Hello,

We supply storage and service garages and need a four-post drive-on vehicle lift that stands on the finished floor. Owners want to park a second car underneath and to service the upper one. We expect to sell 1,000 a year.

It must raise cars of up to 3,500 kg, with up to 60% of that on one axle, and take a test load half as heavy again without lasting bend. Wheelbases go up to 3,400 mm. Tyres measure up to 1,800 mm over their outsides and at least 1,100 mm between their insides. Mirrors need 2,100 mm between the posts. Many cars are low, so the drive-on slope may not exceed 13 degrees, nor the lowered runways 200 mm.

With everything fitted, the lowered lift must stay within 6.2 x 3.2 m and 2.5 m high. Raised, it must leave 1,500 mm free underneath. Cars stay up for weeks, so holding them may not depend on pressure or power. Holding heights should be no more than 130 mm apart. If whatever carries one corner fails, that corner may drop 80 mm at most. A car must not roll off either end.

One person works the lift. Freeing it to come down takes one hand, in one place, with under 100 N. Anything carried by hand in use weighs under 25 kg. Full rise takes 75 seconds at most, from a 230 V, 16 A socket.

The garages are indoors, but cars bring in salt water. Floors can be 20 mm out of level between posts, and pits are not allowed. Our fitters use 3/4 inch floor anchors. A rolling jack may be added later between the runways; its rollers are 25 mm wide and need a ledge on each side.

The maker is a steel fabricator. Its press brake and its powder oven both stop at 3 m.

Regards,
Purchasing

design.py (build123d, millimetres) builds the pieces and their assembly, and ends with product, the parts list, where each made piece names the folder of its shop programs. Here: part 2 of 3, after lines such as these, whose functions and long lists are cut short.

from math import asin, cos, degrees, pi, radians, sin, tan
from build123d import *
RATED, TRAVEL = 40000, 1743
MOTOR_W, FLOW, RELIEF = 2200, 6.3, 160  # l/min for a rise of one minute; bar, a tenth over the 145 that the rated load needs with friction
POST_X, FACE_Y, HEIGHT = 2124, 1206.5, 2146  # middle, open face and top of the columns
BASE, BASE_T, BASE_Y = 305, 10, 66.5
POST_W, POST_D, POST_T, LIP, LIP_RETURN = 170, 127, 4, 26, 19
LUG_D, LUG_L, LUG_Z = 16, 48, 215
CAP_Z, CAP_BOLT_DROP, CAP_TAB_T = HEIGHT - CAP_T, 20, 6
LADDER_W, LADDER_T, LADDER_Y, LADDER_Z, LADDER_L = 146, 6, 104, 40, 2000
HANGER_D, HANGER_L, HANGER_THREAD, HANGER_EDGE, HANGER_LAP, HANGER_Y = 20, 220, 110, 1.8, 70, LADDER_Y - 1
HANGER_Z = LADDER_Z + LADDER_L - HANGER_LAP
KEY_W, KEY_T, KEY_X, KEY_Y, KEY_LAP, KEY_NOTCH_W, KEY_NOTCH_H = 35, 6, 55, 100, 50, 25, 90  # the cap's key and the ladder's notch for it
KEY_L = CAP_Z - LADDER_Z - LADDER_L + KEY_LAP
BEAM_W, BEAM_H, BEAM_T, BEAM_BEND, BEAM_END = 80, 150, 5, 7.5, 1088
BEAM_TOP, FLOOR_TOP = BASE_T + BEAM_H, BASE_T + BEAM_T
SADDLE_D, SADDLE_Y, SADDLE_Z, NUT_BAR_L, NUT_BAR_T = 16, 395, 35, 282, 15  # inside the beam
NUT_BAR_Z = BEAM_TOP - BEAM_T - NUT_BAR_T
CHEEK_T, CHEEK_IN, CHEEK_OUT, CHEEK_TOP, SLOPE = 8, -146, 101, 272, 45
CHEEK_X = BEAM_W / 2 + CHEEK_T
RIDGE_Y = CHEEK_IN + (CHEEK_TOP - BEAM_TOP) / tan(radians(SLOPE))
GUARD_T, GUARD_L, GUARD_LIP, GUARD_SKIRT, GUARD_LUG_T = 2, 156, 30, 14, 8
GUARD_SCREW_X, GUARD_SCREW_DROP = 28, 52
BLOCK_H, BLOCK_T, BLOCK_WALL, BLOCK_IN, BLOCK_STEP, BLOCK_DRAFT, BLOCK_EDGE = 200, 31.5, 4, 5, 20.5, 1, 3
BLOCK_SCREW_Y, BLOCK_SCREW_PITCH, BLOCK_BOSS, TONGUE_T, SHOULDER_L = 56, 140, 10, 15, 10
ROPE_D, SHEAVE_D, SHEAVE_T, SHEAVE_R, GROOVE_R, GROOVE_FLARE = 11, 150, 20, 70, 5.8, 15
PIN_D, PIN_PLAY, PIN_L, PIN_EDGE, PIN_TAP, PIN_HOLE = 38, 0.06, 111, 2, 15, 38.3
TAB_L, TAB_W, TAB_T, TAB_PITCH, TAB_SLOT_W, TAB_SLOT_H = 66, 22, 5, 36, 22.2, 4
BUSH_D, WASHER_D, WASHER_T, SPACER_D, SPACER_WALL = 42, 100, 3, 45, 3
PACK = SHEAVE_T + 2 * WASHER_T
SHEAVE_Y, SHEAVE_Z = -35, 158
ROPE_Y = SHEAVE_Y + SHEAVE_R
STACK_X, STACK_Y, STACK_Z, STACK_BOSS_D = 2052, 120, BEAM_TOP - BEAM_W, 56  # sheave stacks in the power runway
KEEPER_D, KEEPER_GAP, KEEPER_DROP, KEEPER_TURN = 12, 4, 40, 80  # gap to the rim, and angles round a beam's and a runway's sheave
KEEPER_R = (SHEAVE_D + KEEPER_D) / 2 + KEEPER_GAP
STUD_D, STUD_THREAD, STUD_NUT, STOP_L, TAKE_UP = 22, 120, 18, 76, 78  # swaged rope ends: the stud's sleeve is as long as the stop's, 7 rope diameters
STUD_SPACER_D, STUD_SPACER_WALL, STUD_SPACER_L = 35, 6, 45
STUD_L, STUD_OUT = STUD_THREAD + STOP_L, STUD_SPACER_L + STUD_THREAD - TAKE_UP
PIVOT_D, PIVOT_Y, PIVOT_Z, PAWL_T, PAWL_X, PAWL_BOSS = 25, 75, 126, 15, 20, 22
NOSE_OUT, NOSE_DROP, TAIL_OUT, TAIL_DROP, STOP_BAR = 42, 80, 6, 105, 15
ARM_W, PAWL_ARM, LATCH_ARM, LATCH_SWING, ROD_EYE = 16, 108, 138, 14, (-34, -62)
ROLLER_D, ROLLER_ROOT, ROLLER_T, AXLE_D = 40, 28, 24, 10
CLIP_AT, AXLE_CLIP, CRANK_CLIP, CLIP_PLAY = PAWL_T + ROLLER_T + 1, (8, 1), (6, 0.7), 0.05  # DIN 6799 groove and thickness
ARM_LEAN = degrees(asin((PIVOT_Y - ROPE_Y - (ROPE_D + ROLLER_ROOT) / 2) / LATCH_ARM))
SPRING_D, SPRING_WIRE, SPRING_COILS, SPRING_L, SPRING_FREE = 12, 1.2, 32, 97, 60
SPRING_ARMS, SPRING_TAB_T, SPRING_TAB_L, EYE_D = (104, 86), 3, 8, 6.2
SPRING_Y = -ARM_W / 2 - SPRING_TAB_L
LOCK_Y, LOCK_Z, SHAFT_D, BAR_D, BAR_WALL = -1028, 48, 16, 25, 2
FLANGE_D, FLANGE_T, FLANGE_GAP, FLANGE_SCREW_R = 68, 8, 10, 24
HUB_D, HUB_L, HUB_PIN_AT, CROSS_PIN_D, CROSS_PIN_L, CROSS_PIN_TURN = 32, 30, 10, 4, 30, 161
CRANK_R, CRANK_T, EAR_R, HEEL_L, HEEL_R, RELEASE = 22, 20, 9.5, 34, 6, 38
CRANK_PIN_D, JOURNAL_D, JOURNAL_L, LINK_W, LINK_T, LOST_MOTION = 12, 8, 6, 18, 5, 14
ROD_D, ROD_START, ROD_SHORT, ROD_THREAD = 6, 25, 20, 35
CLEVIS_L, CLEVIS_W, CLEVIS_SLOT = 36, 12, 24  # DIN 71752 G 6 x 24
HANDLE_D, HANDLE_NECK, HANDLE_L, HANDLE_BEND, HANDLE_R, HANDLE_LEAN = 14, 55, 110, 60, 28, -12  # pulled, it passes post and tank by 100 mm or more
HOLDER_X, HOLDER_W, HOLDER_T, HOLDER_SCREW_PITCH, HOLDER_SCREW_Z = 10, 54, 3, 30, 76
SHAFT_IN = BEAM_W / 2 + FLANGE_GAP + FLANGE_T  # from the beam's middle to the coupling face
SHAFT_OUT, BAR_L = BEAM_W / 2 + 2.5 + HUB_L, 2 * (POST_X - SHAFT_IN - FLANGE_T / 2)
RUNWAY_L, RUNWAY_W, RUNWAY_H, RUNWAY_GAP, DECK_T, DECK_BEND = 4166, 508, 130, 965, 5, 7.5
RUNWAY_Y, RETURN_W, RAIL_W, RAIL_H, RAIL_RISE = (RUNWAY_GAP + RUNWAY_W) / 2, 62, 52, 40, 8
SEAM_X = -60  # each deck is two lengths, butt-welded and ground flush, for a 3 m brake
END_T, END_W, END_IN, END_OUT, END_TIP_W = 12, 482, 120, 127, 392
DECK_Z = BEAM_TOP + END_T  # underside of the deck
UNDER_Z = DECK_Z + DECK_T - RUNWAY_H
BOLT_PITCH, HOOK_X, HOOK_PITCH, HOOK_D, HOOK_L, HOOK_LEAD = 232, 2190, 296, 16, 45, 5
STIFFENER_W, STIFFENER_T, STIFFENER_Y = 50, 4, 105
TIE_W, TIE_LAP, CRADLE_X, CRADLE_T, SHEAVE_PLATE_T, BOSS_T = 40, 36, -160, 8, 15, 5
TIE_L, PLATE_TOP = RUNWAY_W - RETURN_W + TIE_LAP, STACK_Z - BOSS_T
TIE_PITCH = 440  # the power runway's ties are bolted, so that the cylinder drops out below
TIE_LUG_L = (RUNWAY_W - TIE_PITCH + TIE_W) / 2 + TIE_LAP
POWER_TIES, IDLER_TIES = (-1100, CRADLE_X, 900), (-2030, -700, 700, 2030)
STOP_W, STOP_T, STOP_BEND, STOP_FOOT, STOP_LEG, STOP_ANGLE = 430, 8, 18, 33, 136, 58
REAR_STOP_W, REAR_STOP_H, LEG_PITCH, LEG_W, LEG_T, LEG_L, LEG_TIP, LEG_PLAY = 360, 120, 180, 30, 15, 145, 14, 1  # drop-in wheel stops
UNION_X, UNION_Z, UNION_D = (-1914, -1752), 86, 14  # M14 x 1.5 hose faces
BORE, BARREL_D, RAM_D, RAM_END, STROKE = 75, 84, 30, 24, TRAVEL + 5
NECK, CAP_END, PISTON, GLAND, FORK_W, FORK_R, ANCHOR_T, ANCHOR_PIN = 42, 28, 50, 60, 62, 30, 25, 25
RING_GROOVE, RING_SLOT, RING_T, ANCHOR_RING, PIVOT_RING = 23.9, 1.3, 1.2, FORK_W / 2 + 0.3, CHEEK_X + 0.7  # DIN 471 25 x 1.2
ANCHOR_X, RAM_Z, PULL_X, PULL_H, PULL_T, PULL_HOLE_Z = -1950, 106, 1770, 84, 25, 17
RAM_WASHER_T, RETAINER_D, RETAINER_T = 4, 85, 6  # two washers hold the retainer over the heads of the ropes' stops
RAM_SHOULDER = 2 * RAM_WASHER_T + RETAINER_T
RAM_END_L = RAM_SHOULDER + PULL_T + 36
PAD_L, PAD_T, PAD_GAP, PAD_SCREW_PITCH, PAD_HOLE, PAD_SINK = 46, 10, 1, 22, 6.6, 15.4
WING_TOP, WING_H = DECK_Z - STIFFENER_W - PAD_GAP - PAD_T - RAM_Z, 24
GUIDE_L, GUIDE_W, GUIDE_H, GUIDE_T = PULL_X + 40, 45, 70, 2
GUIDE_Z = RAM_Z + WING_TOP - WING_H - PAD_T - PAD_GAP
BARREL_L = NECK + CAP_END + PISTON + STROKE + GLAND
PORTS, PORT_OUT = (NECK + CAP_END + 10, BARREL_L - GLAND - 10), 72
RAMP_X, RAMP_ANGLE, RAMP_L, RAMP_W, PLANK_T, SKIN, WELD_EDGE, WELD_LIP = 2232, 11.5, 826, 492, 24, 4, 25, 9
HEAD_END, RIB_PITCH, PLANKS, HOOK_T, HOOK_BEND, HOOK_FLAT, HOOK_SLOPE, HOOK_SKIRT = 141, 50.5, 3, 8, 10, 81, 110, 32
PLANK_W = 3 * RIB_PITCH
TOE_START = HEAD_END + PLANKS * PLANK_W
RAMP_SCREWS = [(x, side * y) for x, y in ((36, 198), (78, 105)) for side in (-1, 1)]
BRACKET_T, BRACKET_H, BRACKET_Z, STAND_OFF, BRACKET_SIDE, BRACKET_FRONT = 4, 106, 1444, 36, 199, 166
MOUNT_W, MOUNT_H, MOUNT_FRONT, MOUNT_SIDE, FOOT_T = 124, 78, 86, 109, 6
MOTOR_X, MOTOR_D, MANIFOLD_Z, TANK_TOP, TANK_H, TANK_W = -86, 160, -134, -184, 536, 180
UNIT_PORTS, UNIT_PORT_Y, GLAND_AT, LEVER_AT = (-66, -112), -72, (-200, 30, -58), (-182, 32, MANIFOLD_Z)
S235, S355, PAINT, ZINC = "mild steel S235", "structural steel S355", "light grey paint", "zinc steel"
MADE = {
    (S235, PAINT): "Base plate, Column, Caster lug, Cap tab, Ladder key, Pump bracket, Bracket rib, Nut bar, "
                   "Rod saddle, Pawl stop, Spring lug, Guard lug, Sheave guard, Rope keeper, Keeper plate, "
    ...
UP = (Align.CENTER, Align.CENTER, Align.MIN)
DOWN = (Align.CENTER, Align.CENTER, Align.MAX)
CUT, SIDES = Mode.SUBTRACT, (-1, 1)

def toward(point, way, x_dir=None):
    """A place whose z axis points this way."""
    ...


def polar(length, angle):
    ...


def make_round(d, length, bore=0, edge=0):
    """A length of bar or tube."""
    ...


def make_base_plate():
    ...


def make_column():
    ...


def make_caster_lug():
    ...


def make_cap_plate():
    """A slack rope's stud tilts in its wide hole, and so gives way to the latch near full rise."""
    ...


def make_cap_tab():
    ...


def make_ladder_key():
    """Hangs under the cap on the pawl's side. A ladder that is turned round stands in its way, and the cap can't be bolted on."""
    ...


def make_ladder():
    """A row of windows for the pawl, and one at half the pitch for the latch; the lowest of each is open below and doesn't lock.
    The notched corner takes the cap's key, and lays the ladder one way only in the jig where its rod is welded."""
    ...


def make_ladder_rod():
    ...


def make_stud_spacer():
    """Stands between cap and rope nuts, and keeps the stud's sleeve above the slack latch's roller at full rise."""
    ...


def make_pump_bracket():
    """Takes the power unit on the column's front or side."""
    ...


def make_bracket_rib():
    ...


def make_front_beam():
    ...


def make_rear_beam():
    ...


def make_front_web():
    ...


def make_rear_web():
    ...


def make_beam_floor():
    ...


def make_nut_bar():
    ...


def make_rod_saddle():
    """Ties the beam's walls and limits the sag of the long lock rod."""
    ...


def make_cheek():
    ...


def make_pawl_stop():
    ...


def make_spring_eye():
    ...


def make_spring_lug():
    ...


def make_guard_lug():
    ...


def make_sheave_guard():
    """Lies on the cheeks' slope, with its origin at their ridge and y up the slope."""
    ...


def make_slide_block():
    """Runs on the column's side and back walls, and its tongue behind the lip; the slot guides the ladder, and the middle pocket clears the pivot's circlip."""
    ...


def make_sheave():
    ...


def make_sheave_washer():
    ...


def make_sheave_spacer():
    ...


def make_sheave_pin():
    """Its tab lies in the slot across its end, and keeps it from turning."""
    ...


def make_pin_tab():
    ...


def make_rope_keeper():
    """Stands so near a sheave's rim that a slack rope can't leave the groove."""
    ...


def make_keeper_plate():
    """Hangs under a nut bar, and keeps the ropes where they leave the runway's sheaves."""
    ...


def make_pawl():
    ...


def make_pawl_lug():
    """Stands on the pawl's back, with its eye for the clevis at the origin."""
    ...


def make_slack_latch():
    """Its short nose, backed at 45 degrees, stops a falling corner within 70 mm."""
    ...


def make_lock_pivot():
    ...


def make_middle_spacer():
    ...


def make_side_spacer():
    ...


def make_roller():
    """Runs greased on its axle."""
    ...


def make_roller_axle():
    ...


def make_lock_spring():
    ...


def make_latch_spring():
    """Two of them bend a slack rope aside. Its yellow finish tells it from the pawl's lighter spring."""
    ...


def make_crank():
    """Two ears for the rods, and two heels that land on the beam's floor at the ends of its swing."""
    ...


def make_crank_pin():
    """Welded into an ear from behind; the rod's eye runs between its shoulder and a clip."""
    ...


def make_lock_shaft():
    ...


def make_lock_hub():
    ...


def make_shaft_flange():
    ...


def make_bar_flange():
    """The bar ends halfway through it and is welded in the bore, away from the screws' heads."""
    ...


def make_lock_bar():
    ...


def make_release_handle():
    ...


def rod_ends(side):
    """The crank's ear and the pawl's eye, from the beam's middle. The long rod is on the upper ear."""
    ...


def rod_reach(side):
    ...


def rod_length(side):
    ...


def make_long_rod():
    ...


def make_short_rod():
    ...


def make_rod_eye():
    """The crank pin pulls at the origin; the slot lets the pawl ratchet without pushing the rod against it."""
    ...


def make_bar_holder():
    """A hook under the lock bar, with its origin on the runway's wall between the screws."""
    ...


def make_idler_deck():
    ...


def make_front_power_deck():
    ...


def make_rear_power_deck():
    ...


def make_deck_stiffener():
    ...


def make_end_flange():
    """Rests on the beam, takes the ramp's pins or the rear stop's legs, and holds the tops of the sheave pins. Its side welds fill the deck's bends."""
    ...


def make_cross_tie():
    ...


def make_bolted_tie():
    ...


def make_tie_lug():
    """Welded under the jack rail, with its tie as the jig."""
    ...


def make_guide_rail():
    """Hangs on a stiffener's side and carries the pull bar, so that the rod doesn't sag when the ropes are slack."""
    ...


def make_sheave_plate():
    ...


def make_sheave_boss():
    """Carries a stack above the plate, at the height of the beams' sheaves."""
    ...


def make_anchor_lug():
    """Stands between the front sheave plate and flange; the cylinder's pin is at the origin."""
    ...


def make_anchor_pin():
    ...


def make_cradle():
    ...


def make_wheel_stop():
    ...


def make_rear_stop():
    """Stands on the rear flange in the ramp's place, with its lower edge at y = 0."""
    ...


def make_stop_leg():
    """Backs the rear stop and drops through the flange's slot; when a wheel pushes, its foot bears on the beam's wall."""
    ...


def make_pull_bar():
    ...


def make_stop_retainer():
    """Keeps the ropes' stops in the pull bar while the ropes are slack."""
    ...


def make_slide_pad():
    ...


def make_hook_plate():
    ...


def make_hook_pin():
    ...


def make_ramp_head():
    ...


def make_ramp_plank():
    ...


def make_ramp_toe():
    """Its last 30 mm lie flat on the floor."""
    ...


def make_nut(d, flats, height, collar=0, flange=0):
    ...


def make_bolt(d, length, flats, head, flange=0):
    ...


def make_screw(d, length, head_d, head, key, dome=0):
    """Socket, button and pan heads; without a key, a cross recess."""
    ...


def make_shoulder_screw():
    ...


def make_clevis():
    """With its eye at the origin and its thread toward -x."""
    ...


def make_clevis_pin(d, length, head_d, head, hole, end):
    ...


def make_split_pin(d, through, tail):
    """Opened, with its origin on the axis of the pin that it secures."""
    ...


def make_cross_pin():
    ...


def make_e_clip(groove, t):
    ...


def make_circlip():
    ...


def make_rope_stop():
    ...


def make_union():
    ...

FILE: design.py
def make_barrel():
    """Along z from its fork's pin, with two M14 x 1.5 hose nipples toward -y."""
    with BuildPart() as barrel:
        with BuildSketch(Plane.XZ):
            Circle(FORK_R)
            Rectangle(2 * FORK_R, NECK, align=UP[1:])
            Circle(ANCHOR_PIN / 2, mode=CUT)
        extrude(amount=FORK_W / 2, both=True)
        Box(2 * FORK_R, ANCHOR_T + 1, 2 * FORK_R + 4, mode=CUT)
        with Locations((0, 0, NECK)):
            Cylinder(BARREL_D / 2, BARREL_L - NECK, align=UP)
        for z, d in zip(PORTS, (UNION_D, 22)):
            with Locations(toward((0, 0, z), (0, -1, 0))):
                Cylinder(22 / 2, BARREL_D / 2 + 12, align=UP)
                Cylinder(d / 2, PORT_OUT, align=UP)
        with Locations((0, 11 - PORT_OUT, PORTS[1])):
            Cylinder(UNION_D / 2, 30, align=DOWN)
        with Locations((0, 0, NECK + CAP_END)):
            Cylinder(BORE / 2, PISTON + STROKE, align=UP, mode=CUT)
            Cylinder(RAM_D / 2 + 0.05, BARREL_L, align=UP, mode=CUT)
    return barrel.part


def make_piston_rod():
    """Along z, with its origin at the shoulder that takes the retainer and pull bar."""
    length = PULL_X - RAM_SHOULDER - ANCHOR_X - NECK - CAP_END - TRAVEL
    with BuildPart() as rod:
        Cylinder(RAM_END / 2, RAM_END_L, align=UP)
        Cylinder(RAM_D / 2, length, align=DOWN)
        with Locations((0, 0, -length)):
            Cylinder(BORE / 2 - 0.05, PISTON, align=UP)
    return rod.part


def make_power_unit():
    """Motor on its foot, switch box with the raise button, and the valve block."""
    with BuildPart() as unit:
        with Locations((MOTOR_X, 0, -90)):
            Cylinder(MOTOR_D / 2, 218, align=UP)
            fillet(unit.edges().sort_by(Axis.Z)[-1], 8)
            Cone(56, MOTOR_D / 2 - 6, 19, align=DOWN)
        with BuildSketch(Plane.YZ), Locations((0, 22)):
            RectangleRounded(MOUNT_W + 30, 164, 10)
            with Locations((0, -22)), GridLocations(MOUNT_W, MOUNT_H, 2, 2):
                Circle(9 / 2, mode=CUT)
        extrude(amount=-FOOT_T)
        with Locations((-14, 0, 22)):
            Box(24, 70, 150)
        with Locations((-186, 0, 35)):
            Box(88, 120, 150)
        with Locations((-235, 0, 35)):
            Box(10, 124, 154)
        knockouts = [toward((-206, side * 60, z), (0, side, 0)) for side in SIDES for z in (11, 48, 85)]
        with Locations(*knockouts, *[(-208, side * 34, 110) for side in SIDES]):
            Cylinder(12, 4, mode=CUT)
        with Locations(toward((-240, -22, 35), (-1, 0, 0)), GLAND_AT):
            Cylinder(12, 18, align=UP)
        with Locations((MOTOR_X - 6, 0, MANIFOLD_Z)):
            Box(128, 108, 50)
        with Locations((MOTOR_X, 0, TANK_TOP)):
            Cylinder(60, 25, align=UP)
        for x in UNIT_PORTS:
            with Locations(toward((x, UNIT_PORT_Y, MANIFOLD_Z), (0, 1, 0))):
                Cylinder(UNION_D / 2, 20, align=UP)
                with Locations((0, 0, 14)):
                    Cylinder(11, 8)
        with Locations(Pos(LEVER_AT) * Pos(9, 0, 0)):
            Box(40, 24, 22)
        with Locations(toward(LEVER_AT, (0, 1, 0))):
            Cylinder(17, 11, mode=CUT)
            Cylinder(4, 24)
    return unit.part


def make_oil_tank():
    with BuildPart() as tank:
        with BuildSketch():
            RectangleRounded(TANK_W, TANK_W, 12)
        extrude(amount=-TANK_H)
        chamfer(tank.edges().group_by(Axis.Z)[-1], 8)
        fillet(tank.edges().group_by(Axis.Z)[0], 8)
        with Locations(Pos(-TANK_W / 2, 0, 0) * Rot(0, -32, 0)):
            Box(120, TANK_W, 44, mode=CUT)
            with Locations((0, -38, -22)):
                Cylinder(19, 26, align=UP)  # filler cap
        with Locations((0, 0, -80)), GridLocations(88, TANK_W, 2, 2):
            Box(38, 8, TANK_H, align=DOWN, mode=CUT)
    return tank.part


def make_lowering_lever():
    with BuildPart() as lever:
        Cylinder(12, 10)
        with Locations(toward((0, 0, 0), (1, 0, 0))):
            Cylinder(4.5, 125, align=UP)
        with Locations((125, 0, 0)):
            Sphere(17)
        Hole(4.1)
    return lever.part


def make_mains_plug():
    with BuildPart() as plug:
        Cylinder(19, 22, align=UP)
        with Locations((0, 0, 22)):
            Cone(19, 6, 36, align=UP)
        with GridLocations(19, 0, 2, 1):
            Cylinder(2.4, 19, align=DOWN)
    return plug.part


# ---- Places

X, Y, Z = Vector(1, 0, 0), Vector(0, 1, 0), Vector(0, 0, 1)
ON_X, ON_Y = Plane.YZ.location, Plane.XZ.location  # a flat piece stood up, its thickness along +x or -y
ENDS = [Pos(end * POST_X, 0, 0) for end in SIDES]  # front, rear
CORNERS = [end * Rot(0, 0, turn) * Pos(0, FACE_Y, 0) for end in ENDS for turn in (180, 0)]  # the first has the power unit
RUNWAYS = [Rot(0, 0, turn) * Pos(0, -RUNWAY_Y, 0) for turn in (0, 180)]  # power, idler
POWER_ENDS = [RUNWAYS[0] * Rot(0, 0, turn) for turn in (180, 0)]
RAMPS = [Pos(RAMP_X, side * RUNWAY_Y, DECK_Z) * Rot(0, RAMP_ANGLE, 0) for side in SIDES]
BRACKET = Pos(-POST_X - POST_W / 2 - STAND_OFF, -FACE_Y - POST_D - STAND_OFF, BRACKET_Z)
UNIT = BRACKET * Pos(0, MOUNT_FRONT, 0)
PLUG = toward((-POST_X - 230, -FACE_Y + 170, 19), (0, -1, 0))
PIVOT = Pos(0, PIVOT_Y, PIVOT_Z)
ARM = PIVOT * Rot(ARM_LEAN, 0, 0)
SPRINGS = [(PAWL_X, SPRING_ARMS[0]), *[(-PAWL_X, r) for r in SPRING_ARMS]]
GUARD = Pos(0, RIDGE_Y, CHEEK_TOP) * Rot(SLOPE, 0, 0)
BLOCKS = [toward((side * (CHEEK_X + BLOCK_T), 0, PIVOT_Z), (side, 0, 0), Y) for side in SIDES]
PULL = RUNWAYS[0] * Pos(PULL_X, 0, RAM_Z) * ON_X
CYLINDER = RUNWAYS[0] * toward((ANCHOR_X, 0, RAM_Z), X, -Z)
ANCHOR = RUNWAYS[0] * toward((ANCHOR_X, 0, RAM_Z), Y, X)
HOLDER = Pos(HOLDER_X, -RUNWAY_Y - RUNWAY_W / 2, HOLDER_SCREW_Z)
CROSS_PIN = (ON_X * Pos(polar(1, CROSS_PIN_TURN))).position
SHAFTS = [toward((end * (POST_X - SHAFT_IN), LOCK_Y, LOCK_Z), end * X, CROSS_PIN) for end in SIDES]
RODS = [end * toward(ear, -side * X, eye - ear) for end in ENDS for side in SIDES for ear, eye in [rod_ends(side)]]
EYES = [rod * Pos(rod_reach(side), 0, 0) for rod, side in zip(RODS, SIDES * 2)]
ROPE_HOLES = [(side * (STACK_Y - SHEAVE_R), level * PULL_HOLE_Z) for side in SIDES for level in SIDES]
# Each pin's three seats, from its tab: True is a sheave between washers, False a spacer.
STACKS = [(corner * toward((-BEAM_W / 2, SHEAVE_Y, SHEAVE_Z), X, -Y), CHEEK_T, (False, True, False)) for corner in CORNERS] + [
    (RUNWAYS[0] * toward((end * STACK_X, side * STACK_Y, STACK_Z), Z, -side * Y), SHEAVE_PLATE_T + BOSS_T, (end > 0 or side > 0, end > 0 or side < 0, False))
    for end in SIDES for side in SIDES]
SEATS = [(pin, place * Pos(0, 0, (k + 0.5) * BEAM_W / 3), seat) for pin, (place, _, seats) in enumerate(STACKS) for k, seat in enumerate(seats)]
SHEAVES, SPACERS = ([place for _, place, seat in SEATS if seat == kind] for kind in (True, False))
PINS = [place * Pos(0, 0, -wall) for place, wall, _ in STACKS]
KEEPERS = [corner * Pos(-BEAM_W / 2, SHEAVE_Y, SHEAVE_Z) * ON_X * Pos(polar(KEEPER_R, -KEEPER_DROP)) for corner in CORNERS] + [
    end * Pos(STACK_X, side * STACK_Y, PLATE_TOP) * Pos(polar(KEEPER_R, way * side * KEEPER_TURN))
    for end, ways in zip(POWER_ENDS, ([1], SIDES)) for side in SIDES for way in ways]
TIES = [RUNWAYS[0] * Pos(x, 0, UNDER_Z) for x in POWER_TIES]
REAR_STOPS = [Pos(RAMP_X + 190, side * RUNWAY_Y + 50, STOP_T) * Rot(0, 0, -90) for side in SIDES]  # laid under the ramps while these are on
FLIP = Rot(180, 0, 0)


def copies(piece, parents, *places):
    """The piece at each of these places in each parent."""
    return [parent * place * piece for parent in parents for place in places or [Pos()]]


if __name__ == "__main__":
    bolt12, bolt8, nut8 = make_bolt(12, 30, 16, 11.5, 26.6), make_bolt(8, 16, 13, 8.1, 18), make_nut(8, 13, 8, flange=17.9)
    cap_bolt_z, runway_bolts = CAP_Z - CAP_BOLT_DROP, [Pos(0, a * RUNWAY_Y + b * BOLT_PITCH / 2, DECK_Z) for a in SIDES for b in SIDES]
    mounts = [Pos(0, a * MOUNT_W / 2, b * MOUNT_H / 2) for a in SIDES for b in SIDES]
    axle = ARM * Pos(-PAWL_X - PAWL_T / 2, 0, LATCH_ARM) * ON_X

    hub, unions = Pos(0, 0, SHAFT_IN + SHAFT_OUT - HUB_L), [RUNWAYS[0] * toward((x, -RUNWAY_W / 2, UNION_Z), -Y) for x in UNION_X]
    handle_way = Vector(0, -sin(radians(HANDLE_LEAN)), cos(radians(HANDLE_LEAN)))
    handle_at = Vector(-POST_X - SHAFT_OUT + HANDLE_D / 2 + 2, LOCK_Y, LOCK_Z) + handle_way * HUB_D / 2
    pads = [PULL * toward((side * STIFFENER_Y, y, PULL_T / 2), way, Z) for y, way in ((WING_TOP, Y), (WING_TOP - WING_H, -Y)) for side in SIDES]

    hooks = [ARM * toward((x, SPRING_Y, r), -Y, Z) for x, r in SPRINGS]
    circlip = make_circlip()
    assembly = Compound(children=[
        *copies(make_base_plate(), CORNERS, Pos(0, BASE_Y, 0)),  # Base plate
        *copies(make_column(), CORNERS, Pos(0, 0, BASE_T)),  # Column
        *copies(make_caster_lug(), CORNERS, *[toward((s * POST_W / 2, BASE_Y, LUG_Z), s * X) for s in SIDES]),  # Caster lug
        *copies(make_cap_plate(), CORNERS, Pos(0, POST_D / 2, CAP_Z)),  # Cap plate
        *copies(make_cap_tab(), CORNERS, *[toward((s * (POST_W / 2 - POST_T), BASE_Y, cap_bolt_z), -s * X, Y) for s in SIDES]),  # Cap tab
        *copies(make_ladder_key(), CORNERS, Pos(KEY_X, KEY_Y, CAP_Z - KEY_L / 2) * ON_X),  # Ladder key
        *copies(bolt12, CORNERS, *[toward((s * POST_W / 2, BASE_Y, cap_bolt_z), s * X) for s in SIDES]),  # Cap bolt
        *copies(make_nut(12, 18, 10.8, 3.6), CORNERS, *[toward((s * (POST_W / 2 - POST_T - CAP_TAB_T), BASE_Y, cap_bolt_z), -s * X, Y) for s in SIDES]),  # Cap nut
        *copies(make_ladder(), CORNERS, Pos(0, LADDER_Y + LADDER_T, LADDER_Z) * ON_Y),  # Ladder
        *copies(make_ladder_rod(), CORNERS, Pos(0, HANGER_Y, HANGER_Z)),  # Ladder rod
        *copies(make_nut(20, 30, 18), CORNERS, Pos(0, HANGER_Y, CAP_Z) * FLIP, Pos(0, HANGER_Y, HEIGHT)),  # Ladder nut
        *copies(make_round(STUD_D, STUD_L, edge=1.5), CORNERS, Pos(0, ROPE_Y, HEIGHT + STUD_OUT) * FLIP),  # Rope stud
        *copies(make_stud_spacer(), CORNERS, Pos(0, ROPE_Y, HEIGHT)),  # Stud spacer
        *copies(make_nut(STUD_D, 32, STUD_NUT), CORNERS, *[Pos(0, ROPE_Y, HEIGHT + STUD_SPACER_L + z) for z in (0, STUD_NUT)]),  # Rope nut
        BRACKET * make_pump_bracket(),  # Pump bracket-1
        *copies(make_bracket_rib(), [BRACKET], Pos(66, (STAND_OFF + BRACKET_T) / 2, 0) * ON_X, *[Pos((STAND_OFF + BRACKET_T) / 2, y, 0) * ON_Y for y in (64, 124)]),  # Bracket rib
        UNIT * make_power_unit(),  # Power unit-1
        UNIT * Pos(MOTOR_X - 24, 0, TANK_TOP) * make_oil_tank(),  # Oil tank-1
        UNIT * Pos(LEVER_AT) * ON_Y * Rot(0, 0, 228) * make_lowering_lever(),  # Lowering lever-1
        *copies(make_bolt(8, 20, 13, 5.3), [UNIT * m for m in mounts], toward((BRACKET_T, 0, 0), X)),  # Unit bolt
        *copies(nut8, [UNIT * m for m in mounts], toward((-FOOT_T, 0, 0), -X)),  # Unit nut
        PLUG * make_mains_plug(),  # Mains plug-1
        ENDS[0] * Pos(0, 0, BASE_T) * make_front_beam(),  # Front beam-1
        ENDS[1] * Pos(0, 0, BASE_T) * make_rear_beam(),  # Rear beam-1
        ENDS[0] * Pos(0, 0, BASE_T) * make_front_web(),  # Front web-1
        ENDS[1] * Pos(0, 0, BASE_T) * make_rear_web(),  # Rear web-1
        *copies(make_beam_floor(), ENDS, Pos(0, 0, BASE_T)),  # Beam floor
        *copies(make_nut_bar(), ENDS, *[Pos(0, s * RUNWAY_Y, NUT_BAR_Z) for s in SIDES]),  # Nut bar
        *copies(make_keeper_plate(), POWER_ENDS, Pos(STACK_X + SHEAVE_D / 2 + KEEPER_GAP, 0, (NUT_BAR_Z + STACK_Z) / 2) * ON_X),  # Keeper plate
        *copies(make_rod_saddle(), ENDS, *[Pos(-BEAM_W / 2, s * SADDLE_Y, SADDLE_Z) * ON_X for s in SIDES]),  # Rod saddle
        *copies(make_cheek(), CORNERS, Pos(-CHEEK_X, 0, 0) * ON_X, Pos(BEAM_W / 2, 0, 0) * ON_X),  # Cheek
        *copies(make_pawl_stop(), CORNERS, Pos(-BEAM_W / 2, PIVOT_Y + TAIL_OUT + STOP_BAR / 2, FLOOR_TOP + STOP_BAR / 2) * ON_X),  # Pawl stop
        *copies(make_spring_lug(), CORNERS, *[ARM * toward((x, SPRING_Y - SPRING_L, r), x * Z, x * X) for x, r in SPRINGS]),  # Spring lug
        *copies(make_guard_lug(), CORNERS, *[GUARD * Pos(s * GUARD_SCREW_X, -GUARD_SCREW_DROP, -GUARD_LUG_T) for s in SIDES]),  # Guard lug
        *copies(make_sheave_guard(), CORNERS, GUARD),  # Sheave guard
        *copies(make_bolt(6, 12, 10, 4), CORNERS, *[GUARD * Pos(s * GUARD_SCREW_X, -GUARD_SCREW_DROP, GUARD_T) for s in SIDES]),  # Guard screw
        *copies(make_slide_block(), CORNERS, *BLOCKS),  # Slide block
        *copies(make_shoulder_screw(), CORNERS, *[b * Pos(BLOCK_SCREW_Y, s * BLOCK_SCREW_PITCH / 2, -BLOCK_T) for b in BLOCKS for s in SIDES]),  # Block screw
        *copies(make_sheave(), SHEAVES),  # Sheave
        *copies(make_round(BUSH_D, SHEAVE_T, PIN_D), SHEAVES, Pos(0, 0, -SHEAVE_T / 2)),  # Sheave bush
        *copies(make_sheave_washer(), SHEAVES, Pos(0, 0, -PACK / 2), Pos(0, 0, SHEAVE_T / 2)),  # Sheave washer
        *copies(make_sheave_spacer(), SPACERS, Pos(0, 0, -PACK / 2)),  # Sheave spacer
        *copies(make_rope_keeper(), KEEPERS),  # Rope keeper
        *copies(make_sheave_pin(), PINS),  # Sheave pin
        *copies(make_pin_tab(), PINS, Pos(TAB_PITCH / 2, 0, -TAB_T)),  # Pin tab
        *copies(bolt8, PINS, *[Pos(x, 0, -TAB_T) * FLIP for x in (0, TAB_PITCH)]),  # Tab screw
        *copies(make_lock_pivot(), CORNERS, PIVOT * ON_X),  # Lock pivot
        *copies(circlip, CORNERS, *[PIVOT * ON_X * Pos(0, 0, z) for z in (-PIVOT_RING - RING_T, PIVOT_RING)]),  # Pivot clip
        *copies(make_pawl(), CORNERS, PIVOT * Pos(PAWL_X, 0, 0) * ON_X),  # Pawl
        *copies(make_pawl_lug(), CORNERS, PIVOT * Pos(PAWL_X, *ROD_EYE) * ON_X),  # Pawl lug
        *copies(make_slack_latch(), CORNERS, PIVOT * Pos(-PAWL_X, 0, 0) * Rot(-LATCH_SWING, 0, 0) * ON_X),  # Slack latch
        *copies(make_middle_spacer(), CORNERS, PIVOT * Pos(PAWL_T / 2 - PAWL_X + 0.3, 0, 0) * ON_X),  # Middle spacer
        *copies(make_side_spacer(), CORNERS, *[PIVOT * toward((s * (PAWL_X + PAWL_T / 2 + 0.3), 0, 0), s * X) for s in SIDES]),  # Side spacer
        *copies(make_roller_axle(), CORNERS, axle),  # Roller axle
        *copies(make_roller(), CORNERS, axle * Pos(0, 0, PAWL_T + 0.5 + ROLLER_T / 2)),  # Roller
        *copies(make_e_clip(*AXLE_CLIP), CORNERS, axle * Pos(0, 0, CLIP_AT)),  # Roller clip
        *copies(make_spring_eye(), CORNERS, *[ARM * Pos(x, SPRING_Y, r) * FLIP for x, r in SPRINGS]),  # Spring eye
        *copies(make_lock_spring(), CORNERS, hooks[0]),  # Lock spring
        *copies(make_latch_spring(), CORNERS, *hooks[1:]),  # Latch spring
        *copies(make_crank(), ENDS, Pos(0, LOCK_Y, LOCK_Z) * ON_X),  # Crank
        *copies(make_crank_pin(), RODS, Pos(0, 0, PAWL_X + CRANK_T / 2) * FLIP),  # Crank pin
        *copies(make_lock_shaft(), SHAFTS),  # Lock shaft
        *copies(make_shaft_flange(), SHAFTS),  # Shaft flange
        *copies(make_bar_flange(), SHAFTS, Pos(0, 0, -FLANGE_T)),  # Bar flange
        *copies(bolt8, SHAFTS, *[Pos(0, s * FLANGE_SCREW_R, -FLANGE_T) * FLIP for s in SIDES]),  # Coupling screw
        SHAFTS[0] * Pos(0, 0, -FLANGE_T / 2) * FLIP * make_lock_bar(),  # Lock bar-1
        *copies(make_lock_hub(), SHAFTS, hub),  # Lock hub
        *copies(make_cross_pin(), SHAFTS, *[p * toward((CROSS_PIN_L / 2, 0, 0), X) for p in (Pos(0, 0, SHAFT_IN), hub * Pos(0, 0, HUB_PIN_AT))]),  # Cross pin
        toward(handle_at, handle_way.cross(-X), handle_way) * make_release_handle(),  # Release handle-1
        *copies(make_short_rod(), RODS[::2], toward((ROD_START, 0, 0), X)),  # Short rod
        *copies(make_long_rod(), RODS[1::2], toward((ROD_START, 0, 0), X)),  # Long rod
        *copies(make_rod_eye(), RODS),  # Rod eye
        *copies(make_e_clip(*CRANK_CLIP), RODS, Pos(0, 0, -JOURNAL_L / 2) * FLIP),  # Crank clip
        *copies(make_clevis(), EYES),  # Clevis
        *copies(make_nut(6, 10, 5.2), EYES, toward((-CLEVIS_L, 0, 0), -X, Y)),  # Clevis nut
        *copies(make_clevis_pin(6, 16, 10, 2, 1.6, 3.2), EYES, Pos(0, 0, CLEVIS_W / 2)),  # Clevis pin
        *copies(make_split_pin(1.35, 6, 5), EYES, toward((0, 0, CLEVIS_W / 2 - 16 + 3.2), Y, X)),  # Clevis split pin
        HOLDER * make_bar_holder(),  # Bar holder-1
        *copies(make_screw(8, 20, 16, 6, 0, 3.3), [HOLDER], *[toward((s * HOLDER_SCREW_PITCH / 2, -HOLDER_T, 0), -Y) for s in SIDES]),  # Holder screw
        *copies(nut8, [HOLDER], *[toward((s * HOLDER_SCREW_PITCH / 2, DECK_T, 0), Y) for s in SIDES]),  # Holder nut
        RUNWAYS[0] * Pos(-RUNWAY_L / 2, 0, DECK_Z) * make_front_power_deck(),  # Front power deck-1
        RUNWAYS[0] * Pos(SEAM_X, 0, DECK_Z) * make_rear_power_deck(),  # Rear power deck-1
        *copies(make_idler_deck(), RUNWAYS[1:], Pos(0, 0, DECK_Z), Pos(-RUNWAY_L / 2, 0, DECK_Z)),  # Idler deck
        *copies(make_deck_stiffener(), RUNWAYS, *[Pos(0, s * STIFFENER_Y, DECK_Z - STIFFENER_W / 2) for s in SIDES]),  # Deck stiffener
        *copies(make_end_flange(), [Pos(0, s * RUNWAY_Y, 0) for s in SIDES], *[Rot(0, 0, a) * Pos(RUNWAY_L / 2, 0, BEAM_TOP) for a in (180, 0)]),  # End flange
        *copies(make_cross_tie(), RUNWAYS[1:], *[Pos(x, (RETURN_W + TIE_LAP) / 2, UNDER_Z) for x in IDLER_TIES]),  # Cross tie
        *copies(make_tie_lug(), TIES, Pos(0, (TIE_PITCH - TIE_W + TIE_LUG_L) / 2, 0)),  # Tie lug
        *copies(make_bolted_tie(), TIES, Pos(0, 0, -RAIL_RISE)),  # Bolted tie
        *copies(make_bolt(8, 30, 13, 8.1, 18), TIES, *[Pos(0, s * TIE_PITCH / 2, -RAIL_RISE) * FLIP for s in SIDES]),  # Tie bolt

        *copies(nut8, TIES, Pos(0, -TIE_PITCH / 2, DECK_T), Pos(0, TIE_PITCH / 2, RAIL_RISE)),  # Tie nut
        *copies(make_guide_rail(), [RUNWAYS[0] * Pos(GUIDE_L / 2, 0, GUIDE_Z)], *[Rot(0, 0, a) * Pos(0, STIFFENER_Y + STIFFENER_W / 2, 0) for a in (180, 0)]),  # Guide rail
        *copies(make_sheave_plate(), POWER_ENDS, Pos((RUNWAY_L - END_IN) / 2, 0, PLATE_TOP - SHEAVE_PLATE_T)),  # Sheave plate

        *copies(make_sheave_boss(), POWER_ENDS, *[Pos(STACK_X, s * STACK_Y, PLATE_TOP) for s in SIDES]),  # Sheave boss
        RUNWAYS[0] * Pos(ANCHOR_X, 0, RAM_Z) * ON_Y * make_anchor_lug(),  # Anchor lug-1
        RUNWAYS[0] * Pos(CRADLE_X, 0, RAM_Z) * ON_X * make_cradle(),  # Cradle-1
        *copies(make_wheel_stop(), ENDS[:1], *[Pos(0, s * RUNWAY_Y, DECK_Z) for s in SIDES]),  # Wheel stop
        *copies(make_rear_stop(), REAR_STOPS),  # Rear stop
        *copies(make_stop_leg(), REAR_STOPS, *[toward((s * LEG_PITCH / 2, 0, 0), -X, Z) for s in SIDES]),  # Stop leg
        *copies(make_bolt(12, 40, 16, 11.5, 26.6), [ENDS[0] * Pos(0, 0, STOP_T)], *runway_bolts),  # Front bolt
        *copies(bolt12, ENDS[1:], *runway_bolts),  # Rear bolt
        CYLINDER * make_barrel(),  # Cylinder barrel-1
        PULL * Pos(0, 0, -RAM_SHOULDER) * make_piston_rod(),  # Piston rod-1
        ANCHOR * make_anchor_pin(),  # Anchor pin-1
        *copies(circlip, [ANCHOR], Pos(0, 0, -ANCHOR_RING - RING_T), Pos(0, 0, ANCHOR_RING)),  # Anchor clip
        PULL * make_pull_bar(),  # Pull bar-1
        PULL * Pos(0, 0, -RAM_SHOULDER) * make_stop_retainer(),  # Stop retainer-1
        *copies(make_round(44, RAM_WASHER_T, 25), [PULL], *[Pos(0, 0, z) for z in (-2 * RAM_WASHER_T, -RAM_WASHER_T, PULL_T)]),  # Ram washer
        PULL * Pos(0, 0, PULL_T + RAM_WASHER_T) * make_nut(RAM_END, 36, 21.5, 7.2),  # Ram nut-1
        *copies(make_slide_pad(), pads),  # Slide pad
        *copies(make_screw(6, 20, 13.4, 0, 4), pads, *[Pos(0, s * PAD_SCREW_PITCH / 2, PAD_T - 1) for s in SIDES]),  # Pad screw
        *copies(make_rope_stop(), [PULL * Pos(hole) for hole in ROPE_HOLES], FLIP),  # Rope stop
        *copies(make_union(), unions),  # Bulkhead union
        *copies(make_nut(UNION_D, 21, 7), unions, Pos(0, 0, -DECK_T) * FLIP),  # Bulkhead nut
        *copies(make_hook_plate(), RAMPS),  # Hook plate
        *copies(make_hook_pin(), RAMPS, *[Rot(0, -RAMP_ANGLE, 0) * Pos(HOOK_X - RAMP_X, s * HOOK_PITCH / 2, HOOK_T - HOOK_L) for s in SIDES]),  # Hook pin
        *copies(make_screw(8, 30, 14, 4.4, 5, 3.7), RAMPS, *[Pos(x, y, HOOK_T) for x, y in RAMP_SCREWS]),  # Ramp screw
        *copies(make_ramp_head(), RAMPS, ON_Y),  # Ramp head
        *copies(make_ramp_plank(), RAMPS, *[Pos(HEAD_END + k * PLANK_W, 0, 0) * ON_Y for k in range(PLANKS)]),  # Ramp plank
        *copies(make_ramp_toe(), RAMPS, Pos(TOE_START, 0, 0) * ON_Y),  # Ramp toe
    ])

    # ---- Pieces

    STANDARD = {"Cap nut": "ISO7040 M12", "Ladder nut": "ISO4032 M20", "Unit bolt": "ISO4017 M8x20", "Guard screw": "ISO4017 M6x12",
                "Clevis nut": "ISO4032 M6", "Holder screw": "ISO7045 M8x20",
                "Ram washer": "ISO7089 M24", "Pad screw": "ISO10642 M6x20", "Bulkhead nut": "ISO4035 M14x1.5", "Ramp screw": "ISO7380 M8x30"}

    def bought(name, grams, material="steel", finish=ZINC, **more):
        return {"bought": name, "material": material, "finish": finish, "grams": grams, **more}

    def thread(d, pitch, start, end, male=True):
        return [{"male": male, "d": d, "pitch": pitch, "from": [0, 0, start], "to": [0, 0, end]}]

    pack = (f"hydraulic power unit 230 V {MOTOR_W / 1000} kW, {FLOW} l/min, relief set and sealed at {RELIEF} bar, earthed, "
            "with push button, contactor, thermal cut-out, check and lowering valves and 12 l tank")
    cylinder = f"hydraulic cylinder {BORE}/{RAM_D} x {STROKE}, fork and M24 rod end, hose-burst valve, 200 bar"
    m8, m8_long, m12, m12_long = (bought(f"hex flange bolt M{d} x {length}, class 8.8, zinc plated, DIN 6921", grams, "steel, class 8.8", threads=thread(d, pitch, -2 * pitch, -length))
                                  for d, pitch, length, grams in ((8, 1.25, 16, 16), (8, 1.25, 30, 21), (12, 1.75, 30, 50), (12, 1.75, 40, 57)))
    m8_nut = bought("serrated flange nut M8, class 8, zinc plated, DIN 6923", 8, "steel, class 8", threads=thread(8, 1.25, 0, 8, False))
    ring = bought("shaft circlip DIN 471 25 x 1.2, groove 23.9 x 1.3, zinc-flake coated", 1.8, "spring steel")
    pieces = {name: {"folder": name.lower().replace(" ", "_"), "material": material, "finish": finish} for (material, finish), names in MADE.items() for name in names.split(", ")}
    pieces |= {name: {"bought": size} for name, size in STANDARD.items()} | {
        "Cap bolt": m12, "Front bolt": m12_long, "Rear bolt": m12, "Tab screw": m8, "Coupling screw": m8, "Tie bolt": m8_long,
        "Unit nut": m8_nut, "Holder nut": m8_nut, "Tie nut": m8_nut,
        "Power unit": bought(pack, 21000, "aluminium", "grey paint"), "Oil tank": bought(pack, 11000, "HDPE", "white plastic"),
        "Lowering lever": bought(pack, 150, finish="black paint"),
        "Mains plug": bought("mains plug 16 A with earth, on a cord 3 x 1.5 mm2", 60, "pvc", "black plastic"),
        "Cylinder barrel": bought(cylinder, 21000, finish="black paint"),
        "Piston rod": bought(cylinder, 12500, "steel, hard chromed", "chrome", threads=thread(RAM_END, 3, RAM_SHOULDER + PULL_T - 3, RAM_END_L)),
        "Ram nut": bought("full-height nylon-insert nut M24, ISO 7040, class 8, zinc plated", 125, "steel, class 8", threads=thread(RAM_END, 3, 0, 21.5, False)),
        "Rope stop": bought("swaged stop of an 11 mm galvanised steel wire rope 6x36WS-IWRC, 80 kN", 200),
        "Rope stud": bought(f"swaged M22 stud of an 11 mm galvanised steel wire rope 6x36WS-IWRC, 80 kN, thread {STUD_THREAD} and sleeve {STOP_L} long", 575, threads=thread(STUD_D, 2.5, 0, STUD_THREAD)),
        "Rope nut": bought("hexagon nut M22, DIN 934, class 8, zinc plated", 75, threads=thread(STUD_D, 2.5, 0, STUD_NUT, False)),
        "Bulkhead union": bought("hydraulic bulkhead union M14 x 1.5, 315 bar", 55, threads=thread(UNION_D, 1.5, -1, -26)),
        "Sheave bush": bought("wrapped composite bush 38 x 42 x 20", 38, "mild steel strip with sintered bronze and PTFE lining", "tin-plated steel"),
        "Cross pin": bought("slotted spring pin ISO 8752 4 x 30, heavy duty, 11.24 kN, zinc-flake coated", 1.8, "spring steel"),
        "Clevis pin": bought("clevis pin ISO2341 B 6 x 16, 1.6 mm cross hole, zinc-plated", 4.7),
        "Block screw": bought("shoulder screw 8 x 10, M6, ISO 7379, 12.9, zinc-flake coated", 11, "alloy steel 12.9", threads=thread(6, 1, -2.6, -11)),
        "Clevis": bought("clevis DIN 71752 G 6 x 24, M6, zinc plated", 21,
                         threads=[{"male": False, "d": ROD_D, "pitch": 1, "from": [-CLEVIS_L, 0, 0], "to": [-CLEVIS_SLOT, 0, 0]}]),
        "Clevis split pin": bought("opened split pin ISO1234 1.6 x 12, in 6 mm pin, zinc-plated steel", 0.2, "mild steel", flexible=True),
        "Roller clip": bought("retaining washer DIN 6799 8, zinc-flake coated", 0.95, "spring steel"),
        "Crank clip": bought("retaining washer DIN 6799 6, zinc-flake coated", 0.38, "spring steel"),
        "Anchor clip": ring, "Pivot clip": ring}

    pieces["Ladder rod"]["threads"] = thread(HANGER_D, 2.5, HANGER_L - HANGER_THREAD, HANGER_L)
    for name, side in zip(("Short rod", "Long rod"), SIDES):
        pieces[name]["threads"] = thread(ROD_D, 1, rod_length(side) - ROD_THREAD, rod_length(side))

    # ---- Order of assembly, and the joins that each step makes. Welds are MIG, and screws in tapped holes get threadlocker.

    order, joins, groups = [], [], {}
    boxes, decks = [[f"{end} beam-1", f"{end} web-1"] for end in ("Front", "Rear")], ["Front power deck-1", "Rear power deck-1"]
    rods = [f"{length} rod-{b}" for b in (1, 2) for length in ("Short", "Long")]

    def nth(piece, k=0, each=1):
        """The names of a piece's copies in the k-th corner, beam or runway, which has this many."""
        return [f"{piece}-{k * each + n + 1}" for n in range(each)]

    def put(names, way=None, to=(), join="weld", **more):
        """A step: what comes, the move from its place until it is free, and what it is joined to."""
        names = [names] if isinstance(names, str) else names
        joins.extend([name, other, join] for name in names for other in to)
        return {"put": names, **({"from": way.normalized(), "travel": way.length} if way else {}), **more}

    def pair(names, way, to=(), join="weld"):
        """Two copies that come from opposite sides."""
        return [put(name, side * way, to, join) for name, side in zip(names, SIDES)]

    def brought(steps):
        return [copy for step in steps for item in step["put"] for copy in groups.get(item, [item])]

    def group(name, *steps):
        order.append({"group": name, "steps": steps})
        groups["@" + name] = brought(steps)
        return "@" + name

    def turned(place, *way):
        return (place * Pos(*way)).position - place.position

    def stack(pin, way, *dodge):
        """Sheaves, washers and spacers come from the side, the spacers round what is in their way, and their pin through them."""
        steps, axis = [], turned(PINS[pin], 0, 0, -1)
        for n, place, seat in SEATS:
            k = (SHEAVES if seat else SPACERS).index(place)
            if n == pin and seat:
                sheave = group(f"sheave {k + 1}", put(nth("Sheave", k)), put(nth("Sheave bush", k), -25 * axis, nth("Sheave", k), "press"),
                               *pair(nth("Sheave washer", k, 2), -10 * axis))
            if n == pin:
                steps.append(put(sheave, way) if seat else put(nth("Sheave spacer", k), path=[*dodge, way]))
        return [*steps, put(nth("Sheave pin", pin), 120 * axis), put(nth("Pin tab", pin), 20 * axis), put(nth("Tab screw", pin, 2), 20 * axis)]

    def post(k):
        column, x = nth("Column", k), turned(CORNERS[k], 1, 0, 0)
        bracket = [put("Bracket rib-1", -40 * Y, column), put(nth("Bracket rib", 0, 3)[1:], -40 * X, column),
                   put("Pump bracket-1", -40 * (X + Y), column + nth("Bracket rib", 0, 3))] if k == 0 else []
        return group(f"post {k + 1}", put(nth("Base plate", k)), put(column, 30 * Z, nth("Base plate", k)), *pair(nth("Caster lug", k, 2), 30 * x, column), *bracket)

    def post_top(k):
        x = turned(CORNERS[k], 1, 0, 0)
        cap = group(f"cap {k + 1}", put(nth("Cap plate", k)), put(nth("Cap tab", k, 2) + nth("Ladder key", k), -20 * Z, nth("Cap plate", k)))
        return [put(cap, (KEY_L + 10) * Z), *pair(nth("Cap bolt", k, 2), 40 * x), *pair(nth("Cap nut", k, 2), -30 * x), put(nth("Ladder nut", 2 * k + 1), 50 * Z)]

    def rope_end(k):
        """The rope is led from the runway through the beam and over the keeper, and its stud up through the cap; its pull keeps the nuts down."""
        nut, lock_nut = nth("Rope nut", k, 2)
        return [put(nth("Rope stud", k), path=[-(STUD_OUT + 40) * Z, turned(CORNERS[k], 0, -80, 0)]), put(nth("Stud spacer", k), (STUD_OUT + 10) * Z, nth("Cap plate", k), "rests"),
                put(nut, 50 * Z, nth("Stud spacer", k), "rests"), put(lock_nut, 30 * Z)]

    def beam_sheave(k):
        """Goes in from above, once the rope lies in the beam."""
        up = turned(CORNERS[k] * GUARD, 0, 0, 1)
        return [*stack(k, turned(CORNERS[k], 0, -70, 210), turned(CORNERS[k], 0, -55, 0)), put(nth("Sheave guard", k), 30 * up), put(nth("Guard screw", k, 2), 20 * up)]

    def beam_end(k):
        x, cheeks = turned(CORNERS[k], 1, 0, 0), nth("Cheek", k, 2)
        floor, (beam, web) = nth("Beam floor", k // 2), boxes[k // 2]
        lugs = [[lug for lug, (at, _) in zip(nth("Spring lug", k, 3), SPRINGS) if at * side > 0] + nth("Guard lug", 2 * k + n) for n, side in enumerate(SIDES)]
        sides = [group(f"cheek {2 * k + n + 1}", put(cheeks[n]), put(lugs[n], -20 * side * x, [cheeks[n]])) for n, side in enumerate(SIDES)]
        joins.extend([*[[cheek, other, "weld"] for cheek in cheeks for other in [beam, *floor]], [cheeks[x.X < 0], web, "weld"]])
        return [put(nth("Pawl stop", k), 20 * Z, floor), *pair(sides, 60 * x), put(nth("Rope keeper", k), turned(CORNERS[k], 0, 90, 0), cheeks)]

    def beam_end_parts(k):
        x, y, rod = turned(CORNERS[k], 1, 0, 0), turned(CORNERS[k], 0, 1, 0), turned(RODS[k], 1, 0, 0)
        ladder = group(f"ladder {k + 1}", put(nth("Ladder", k)), put(nth("Ladder rod", k), 80 * Z, nth("Ladder", k)), put(nth("Ladder nut", 2 * k), 80 * Z))
        pawl = group(f"pawl {k + 1}", put(nth("Pawl", k)), put(nth("Spring eye", 3 * k) + nth("Pawl lug", k), -10 * y, nth("Pawl", k)))
        latch = group(f"latch {k + 1}", put(nth("Slack latch", k)), put(nth("Spring eye", k, 3)[1:], -10 * y, nth("Slack latch", k)),
                      put(nth("Roller axle", k), 20 * x, nth("Slack latch", k)), put(nth("Roller", k), 35 * x),
                      put(nth("Roller clip", k), turned(CORNERS[k] * axle, -20, 0, 0), nth("Roller axle", k), "snap"))
        return [put(nth("Clevis nut", k), 30 * rod), put(nth("Clevis", k), 30 * rod),
                put(pawl, path=[12 * Z, 120 * y]), put(nth("Clevis pin", k), -20 * x), put(nth("Clevis split pin", k), in_place="opened"),
                put(latch, path=[14 * Z, 120 * y]), put(nth("Middle spacer", k) + nth("Side spacer", k, 2), 60 * y), put(nth("Lock pivot", k), 110 * x),
                *pair(nth("Pivot clip", k, 2), 15 * x, nth("Lock pivot", k), "snap"),
                put(nth("Lock spring", k) + nth("Latch spring", k, 2), in_place="threaded"),  # each is stretched and hooked into its two eyes
                put(ladder, 40 * y), *pair(nth("Slide block", k, 2), 35 * x),
                *[put(nth("Block screw", 2 * k + n, 2), 50 * side * x) for n, side in enumerate(SIDES)]]

    def end_frame(b):
        out, (beam, web), corners = SIDES[b] * X, boxes[b], (2 * b, 2 * b + 1)
        shaft, crank, hub = nth("Lock shaft", b), nth("Crank", b), nth("Lock hub", b)
        bars = nth("Nut bar", b, 2)
        keeper = group(f"keeper {b + 1}", put(bars[0]), put(nth("Keeper plate", b), -20 * Z, bars[:1]))
        joins.append([bars[0], beam, "weld"])
        weldment = group(f"beam {b + 1}", put(beam), put(keeper, -160 * Z), put(bars[1], -160 * Z, [beam]), put(web, -20 * X, [beam]),
                         put(nth("Rod saddle", b, 2), 90 * X, boxes[b]), put(nth("Beam floor", b), -20 * Z, boxes[b]), *[step for k in corners for step in beam_end(k)])
        pinned = group(f"crank {b + 1}", put(crank), *pair(nth("Crank pin", b, 2), 25 * X, crank))
        links = [group(f"rod {k + 1}", put(rods[k]), put(nth("Rod eye", k), turned(RODS[k], -20, 0, 0), [rods[k]])) for k in corners]
        linkage = group(f"linkage {b + 1}", put(pinned), *pair(links, 12 * X),
                        *[put(nth("Crank clip", k), turned(RODS[k], -15, 0, 0), nth("Crank pin", k), "snap") for k in corners])
        spindle = group(f"shaft {b + 1}", put(shaft), put(nth("Shaft flange", b), -15 * out, shaft))
        handle = group("handle", put(hub), put("Release handle-1", 20 * handle_way, hub)) if b == 0 else hub
        inner, outer = nth("Cross pin", b, 2)
        joins.extend([[inner, *crank, "press"], [outer, *hub, "press"]])
        fitted = group(f"fitted beam {b + 1}", put(weldment), put(linkage, path=[17 * Z, -2700 * Y]), put(spindle, -140 * out), put(inner, 60 * CROSS_PIN, shaft, "press"),
                       put(handle, 40 * out), put(outer, -40 * CROSS_PIN, shaft, "press"), *[step for k in corners for step in beam_end_parts(k)])
        # The posts are slid over the beam's ends lying down, top first, and the frame is then stood up
        return group(f"end frame {b + 1}", put(fitted), *[step for k in corners for step in [put(post(k), -HEIGHT * Z), *post_top(k)]])

    def runway(r, decks, tie, xs, *more):
        return group(f"runway {r + 1}", put(decks[0]), put(decks[1], 20 * X, decks[:1]), put(nth("Deck stiffener", r, 2), -140 * Z, decks),
                     *[put(flange, 130 * side * X, [deck, *nth("Deck stiffener", r, 2)]) for flange, side, deck in zip(nth("End flange", r, 2), SIDES, decks)],
                     *more, *[put(nth(tie, n), -20 * Z, [decks[x > 0]]) for n, x in enumerate(xs)])

    def ramp(r):
        down, up, parts = turned(RAMPS[r], 1, 0, 0), turned(RAMPS[r], 0, 0, 1), nth("Ramp head", r) + nth("Ramp plank", r, PLANKS) + nth("Ramp toe", r)
        hook = group(f"hook {r + 1}", put(nth("Hook plate", r)), put(nth("Hook pin", r, 2), -20 * Z, nth("Hook plate", r)))
        return group(f"ramp {r + 1}", put(parts[0]), *[put(part, 20 * down, [last]) for last, part in zip(parts, parts[1:])],
                     put(hook, 50 * up), put(nth("Ramp screw", r, len(RAMP_SCREWS)), 45 * up))

    keepers = nth("Rope keeper", 0, len(KEEPERS))[len(CORNERS):]
    plates = [group(f"sheave plate {n + 1}", put(nth("Sheave plate", n)), put(nth("Sheave boss", n, 2) + pins, 10 * Z, nth("Sheave plate", n)))
              for n, pins in enumerate((keepers[:2], keepers[2:]))]
    joins += [[plate, deck, "weld"] for plate, deck in zip(nth("Sheave plate", 0, 2), decks)]
    power = runway(0, decks, "Tie lug", POWER_TIES, *pair(plates, 130 * X), put("Anchor lug-1", -180 * X, ["Sheave plate-1", "End flange-1"]),
                   *[put(f"Guide rail-{n}", -110 * Z, [f"Deck stiffener-{n}"]) for n in (1, 2)])
    idler = runway(1, nth("Idler deck", 0, 2), "Cross tie", [-x for x in IDLER_TIES])
    # The power runway is roped on the bench: each rope is drawn through the pull bar up to its stop, and goes in with its sheaves.
    pull = group("pull bar", put("Pull bar-1"), *[put(nth(piece, n, each), -40 * side * Z) for n, side in enumerate(SIDES) for piece, each in (("Slide pad", 2), ("Pad screw", 4))],
                 put(nth("Rope stop", 0, len(ROPE_HOLES)), -90 * X))
    cradle = group("cradle", put("Bolted tie-2"), put("Cradle-1", 20 * Z, ["Bolted tie-2"]))

    power = group("power runway", put(power), put(["Cylinder barrel-1", "Piston rod-1"], path=[30 * X, -130 * Z]),
                  put("Anchor pin-1", 85 * Y), *pair(nth("Anchor clip", 0, 2), 15 * Y, ["Anchor pin-1"], "snap"),
                  *[put(name, (RAM_END_L + 2) * X) for name in ("Stop retainer-1", *nth("Ram washer", 0, 2))], put(pull, path=[(PULL_T + 38) * X, -130 * Z]),
                  put("Ram washer-3", 45 * X), put("Ram nut-1", 45 * X), put(nth("Bulkhead union", 0, 2), -30 * Y), put(nth("Bulkhead nut", 0, 2), path=[75 * Y, -70 * Z]),
                  put("Bar holder-1", -30 * Y), put(nth("Holder screw", 0, 2), -25 * Y), put(nth("Holder nut", 0, 2), path=[75 * Y, -70 * Z]),
                  *[step for pin in range(len(CORNERS), len(PINS)) for step in stack(pin, Vector(PINS[pin].position.X / 10, 0, 0))],
                  put(cradle, -60 * Z), put(["Bolted tie-1", "Bolted tie-3"], -20 * Z), put(nth("Tie bolt", 0, 2 * len(TIES)), -35 * Z), put(nth("Tie nut", 0, 2 * len(TIES)), 25 * Z))
    beam_sheaves = [step for k in range(len(CORNERS)) for step in beam_sheave(k)]
    rear_stops = [group(f"rear stop {r + 1}", put(nth("Rear stop", r)), put(nth("Stop leg", r, 2), 20 * Z, nth("Rear stop", r))) for r in (0, 1)]
    bar = group("lock bar", put("Lock bar-1"), *pair(nth("Bar flange", 0, 2), 20 * X, ["Lock bar-1"]))
    unit = ["Power unit-1", "Oil tank-1", "Lowering lever-1"]

    steps = [put(end_frame(0)), put(power, 100 * X), put(idler, 100 * X), put(nth("Wheel stop", 0, 2), 30 * Z), put(nth("Front bolt", 0, 4), 45 * Z),
             put(end_frame(1), 200 * X), put(nth("Rear bolt", 0, 4), 35 * Z), *[step for k in range(len(CORNERS)) for step in rope_end(k)], *beam_sheaves,
             put(bar, path=[17 * Z, -45 * Y, 200 * Z]), *[put(nth("Coupling screw", b, 2), path=[-20 * side * X, -60 * Y]) for b, side in enumerate(SIDES)],
             put(unit, -50 * X), put(nth("Unit bolt", 0, 4), path=[21 * X, 120 * Z]), put(nth("Unit nut", 0, 4), -12 * X), put("Mains plug-1", 50 * Z),
             *[put(stop, 60 * Z) for stop in rear_stops], *[put(ramp(r), 60 * Z) for r in (0, 1)]]
    order += steps

    # ---- What moves

    bodies = {"frame": [], "platform": [], "ram": ["Piston rod-1", "Stop retainer-1", *nth("Ram washer", 0, 3), "Ram nut-1", *groups[pull]], "lever": ["Lowering lever-1"],
              "release": [*groups[bar], "Release handle-1", *[copy for piece in ("Cross pin", "Coupling screw", "Crank pin", "Crank clip") for copy in nth(piece, 0, 4)],
                          *[copy for piece in ("Crank", "Lock shaft", "Shaft flange", "Lock hub") for copy in nth(piece, 0, 2)]]}
    joints = [{"name": "ram", "type": "slide", "on": "platform", "moves": "ram", "at": PULL.position, "axis": -X, "range": [0, TRAVEL], "after": {"release": RELEASE},
               "holds_by": ["Cylinder barrel-1", "Piston rod-1"]},  # the oil between them, shut in by the power unit's check valve
              {"name": "lift", "type": "slide", "on": "frame", "moves": "platform", "at": (CORNERS[0] * PIVOT).position, "axis": Z, "range": [0, TRAVEL], "after": {"release": RELEASE}},
              {"name": "release", "type": "hinge", "on": "platform", "moves": "release", "at": SHAFTS[0].position, "axis": X, "range": [0, RELEASE], "holds_by": "hand"},
              {"name": "lever", "type": "hinge", "on": "frame", "moves": "lever", "at": (UNIT * Pos(LEVER_AT)).position, "axis": -Y, "range": [0, 12], "holds_by": "hand"}]
    couples = [{"follows": "lift", "drive": "ram", "ratio": 1, "cable": True}]
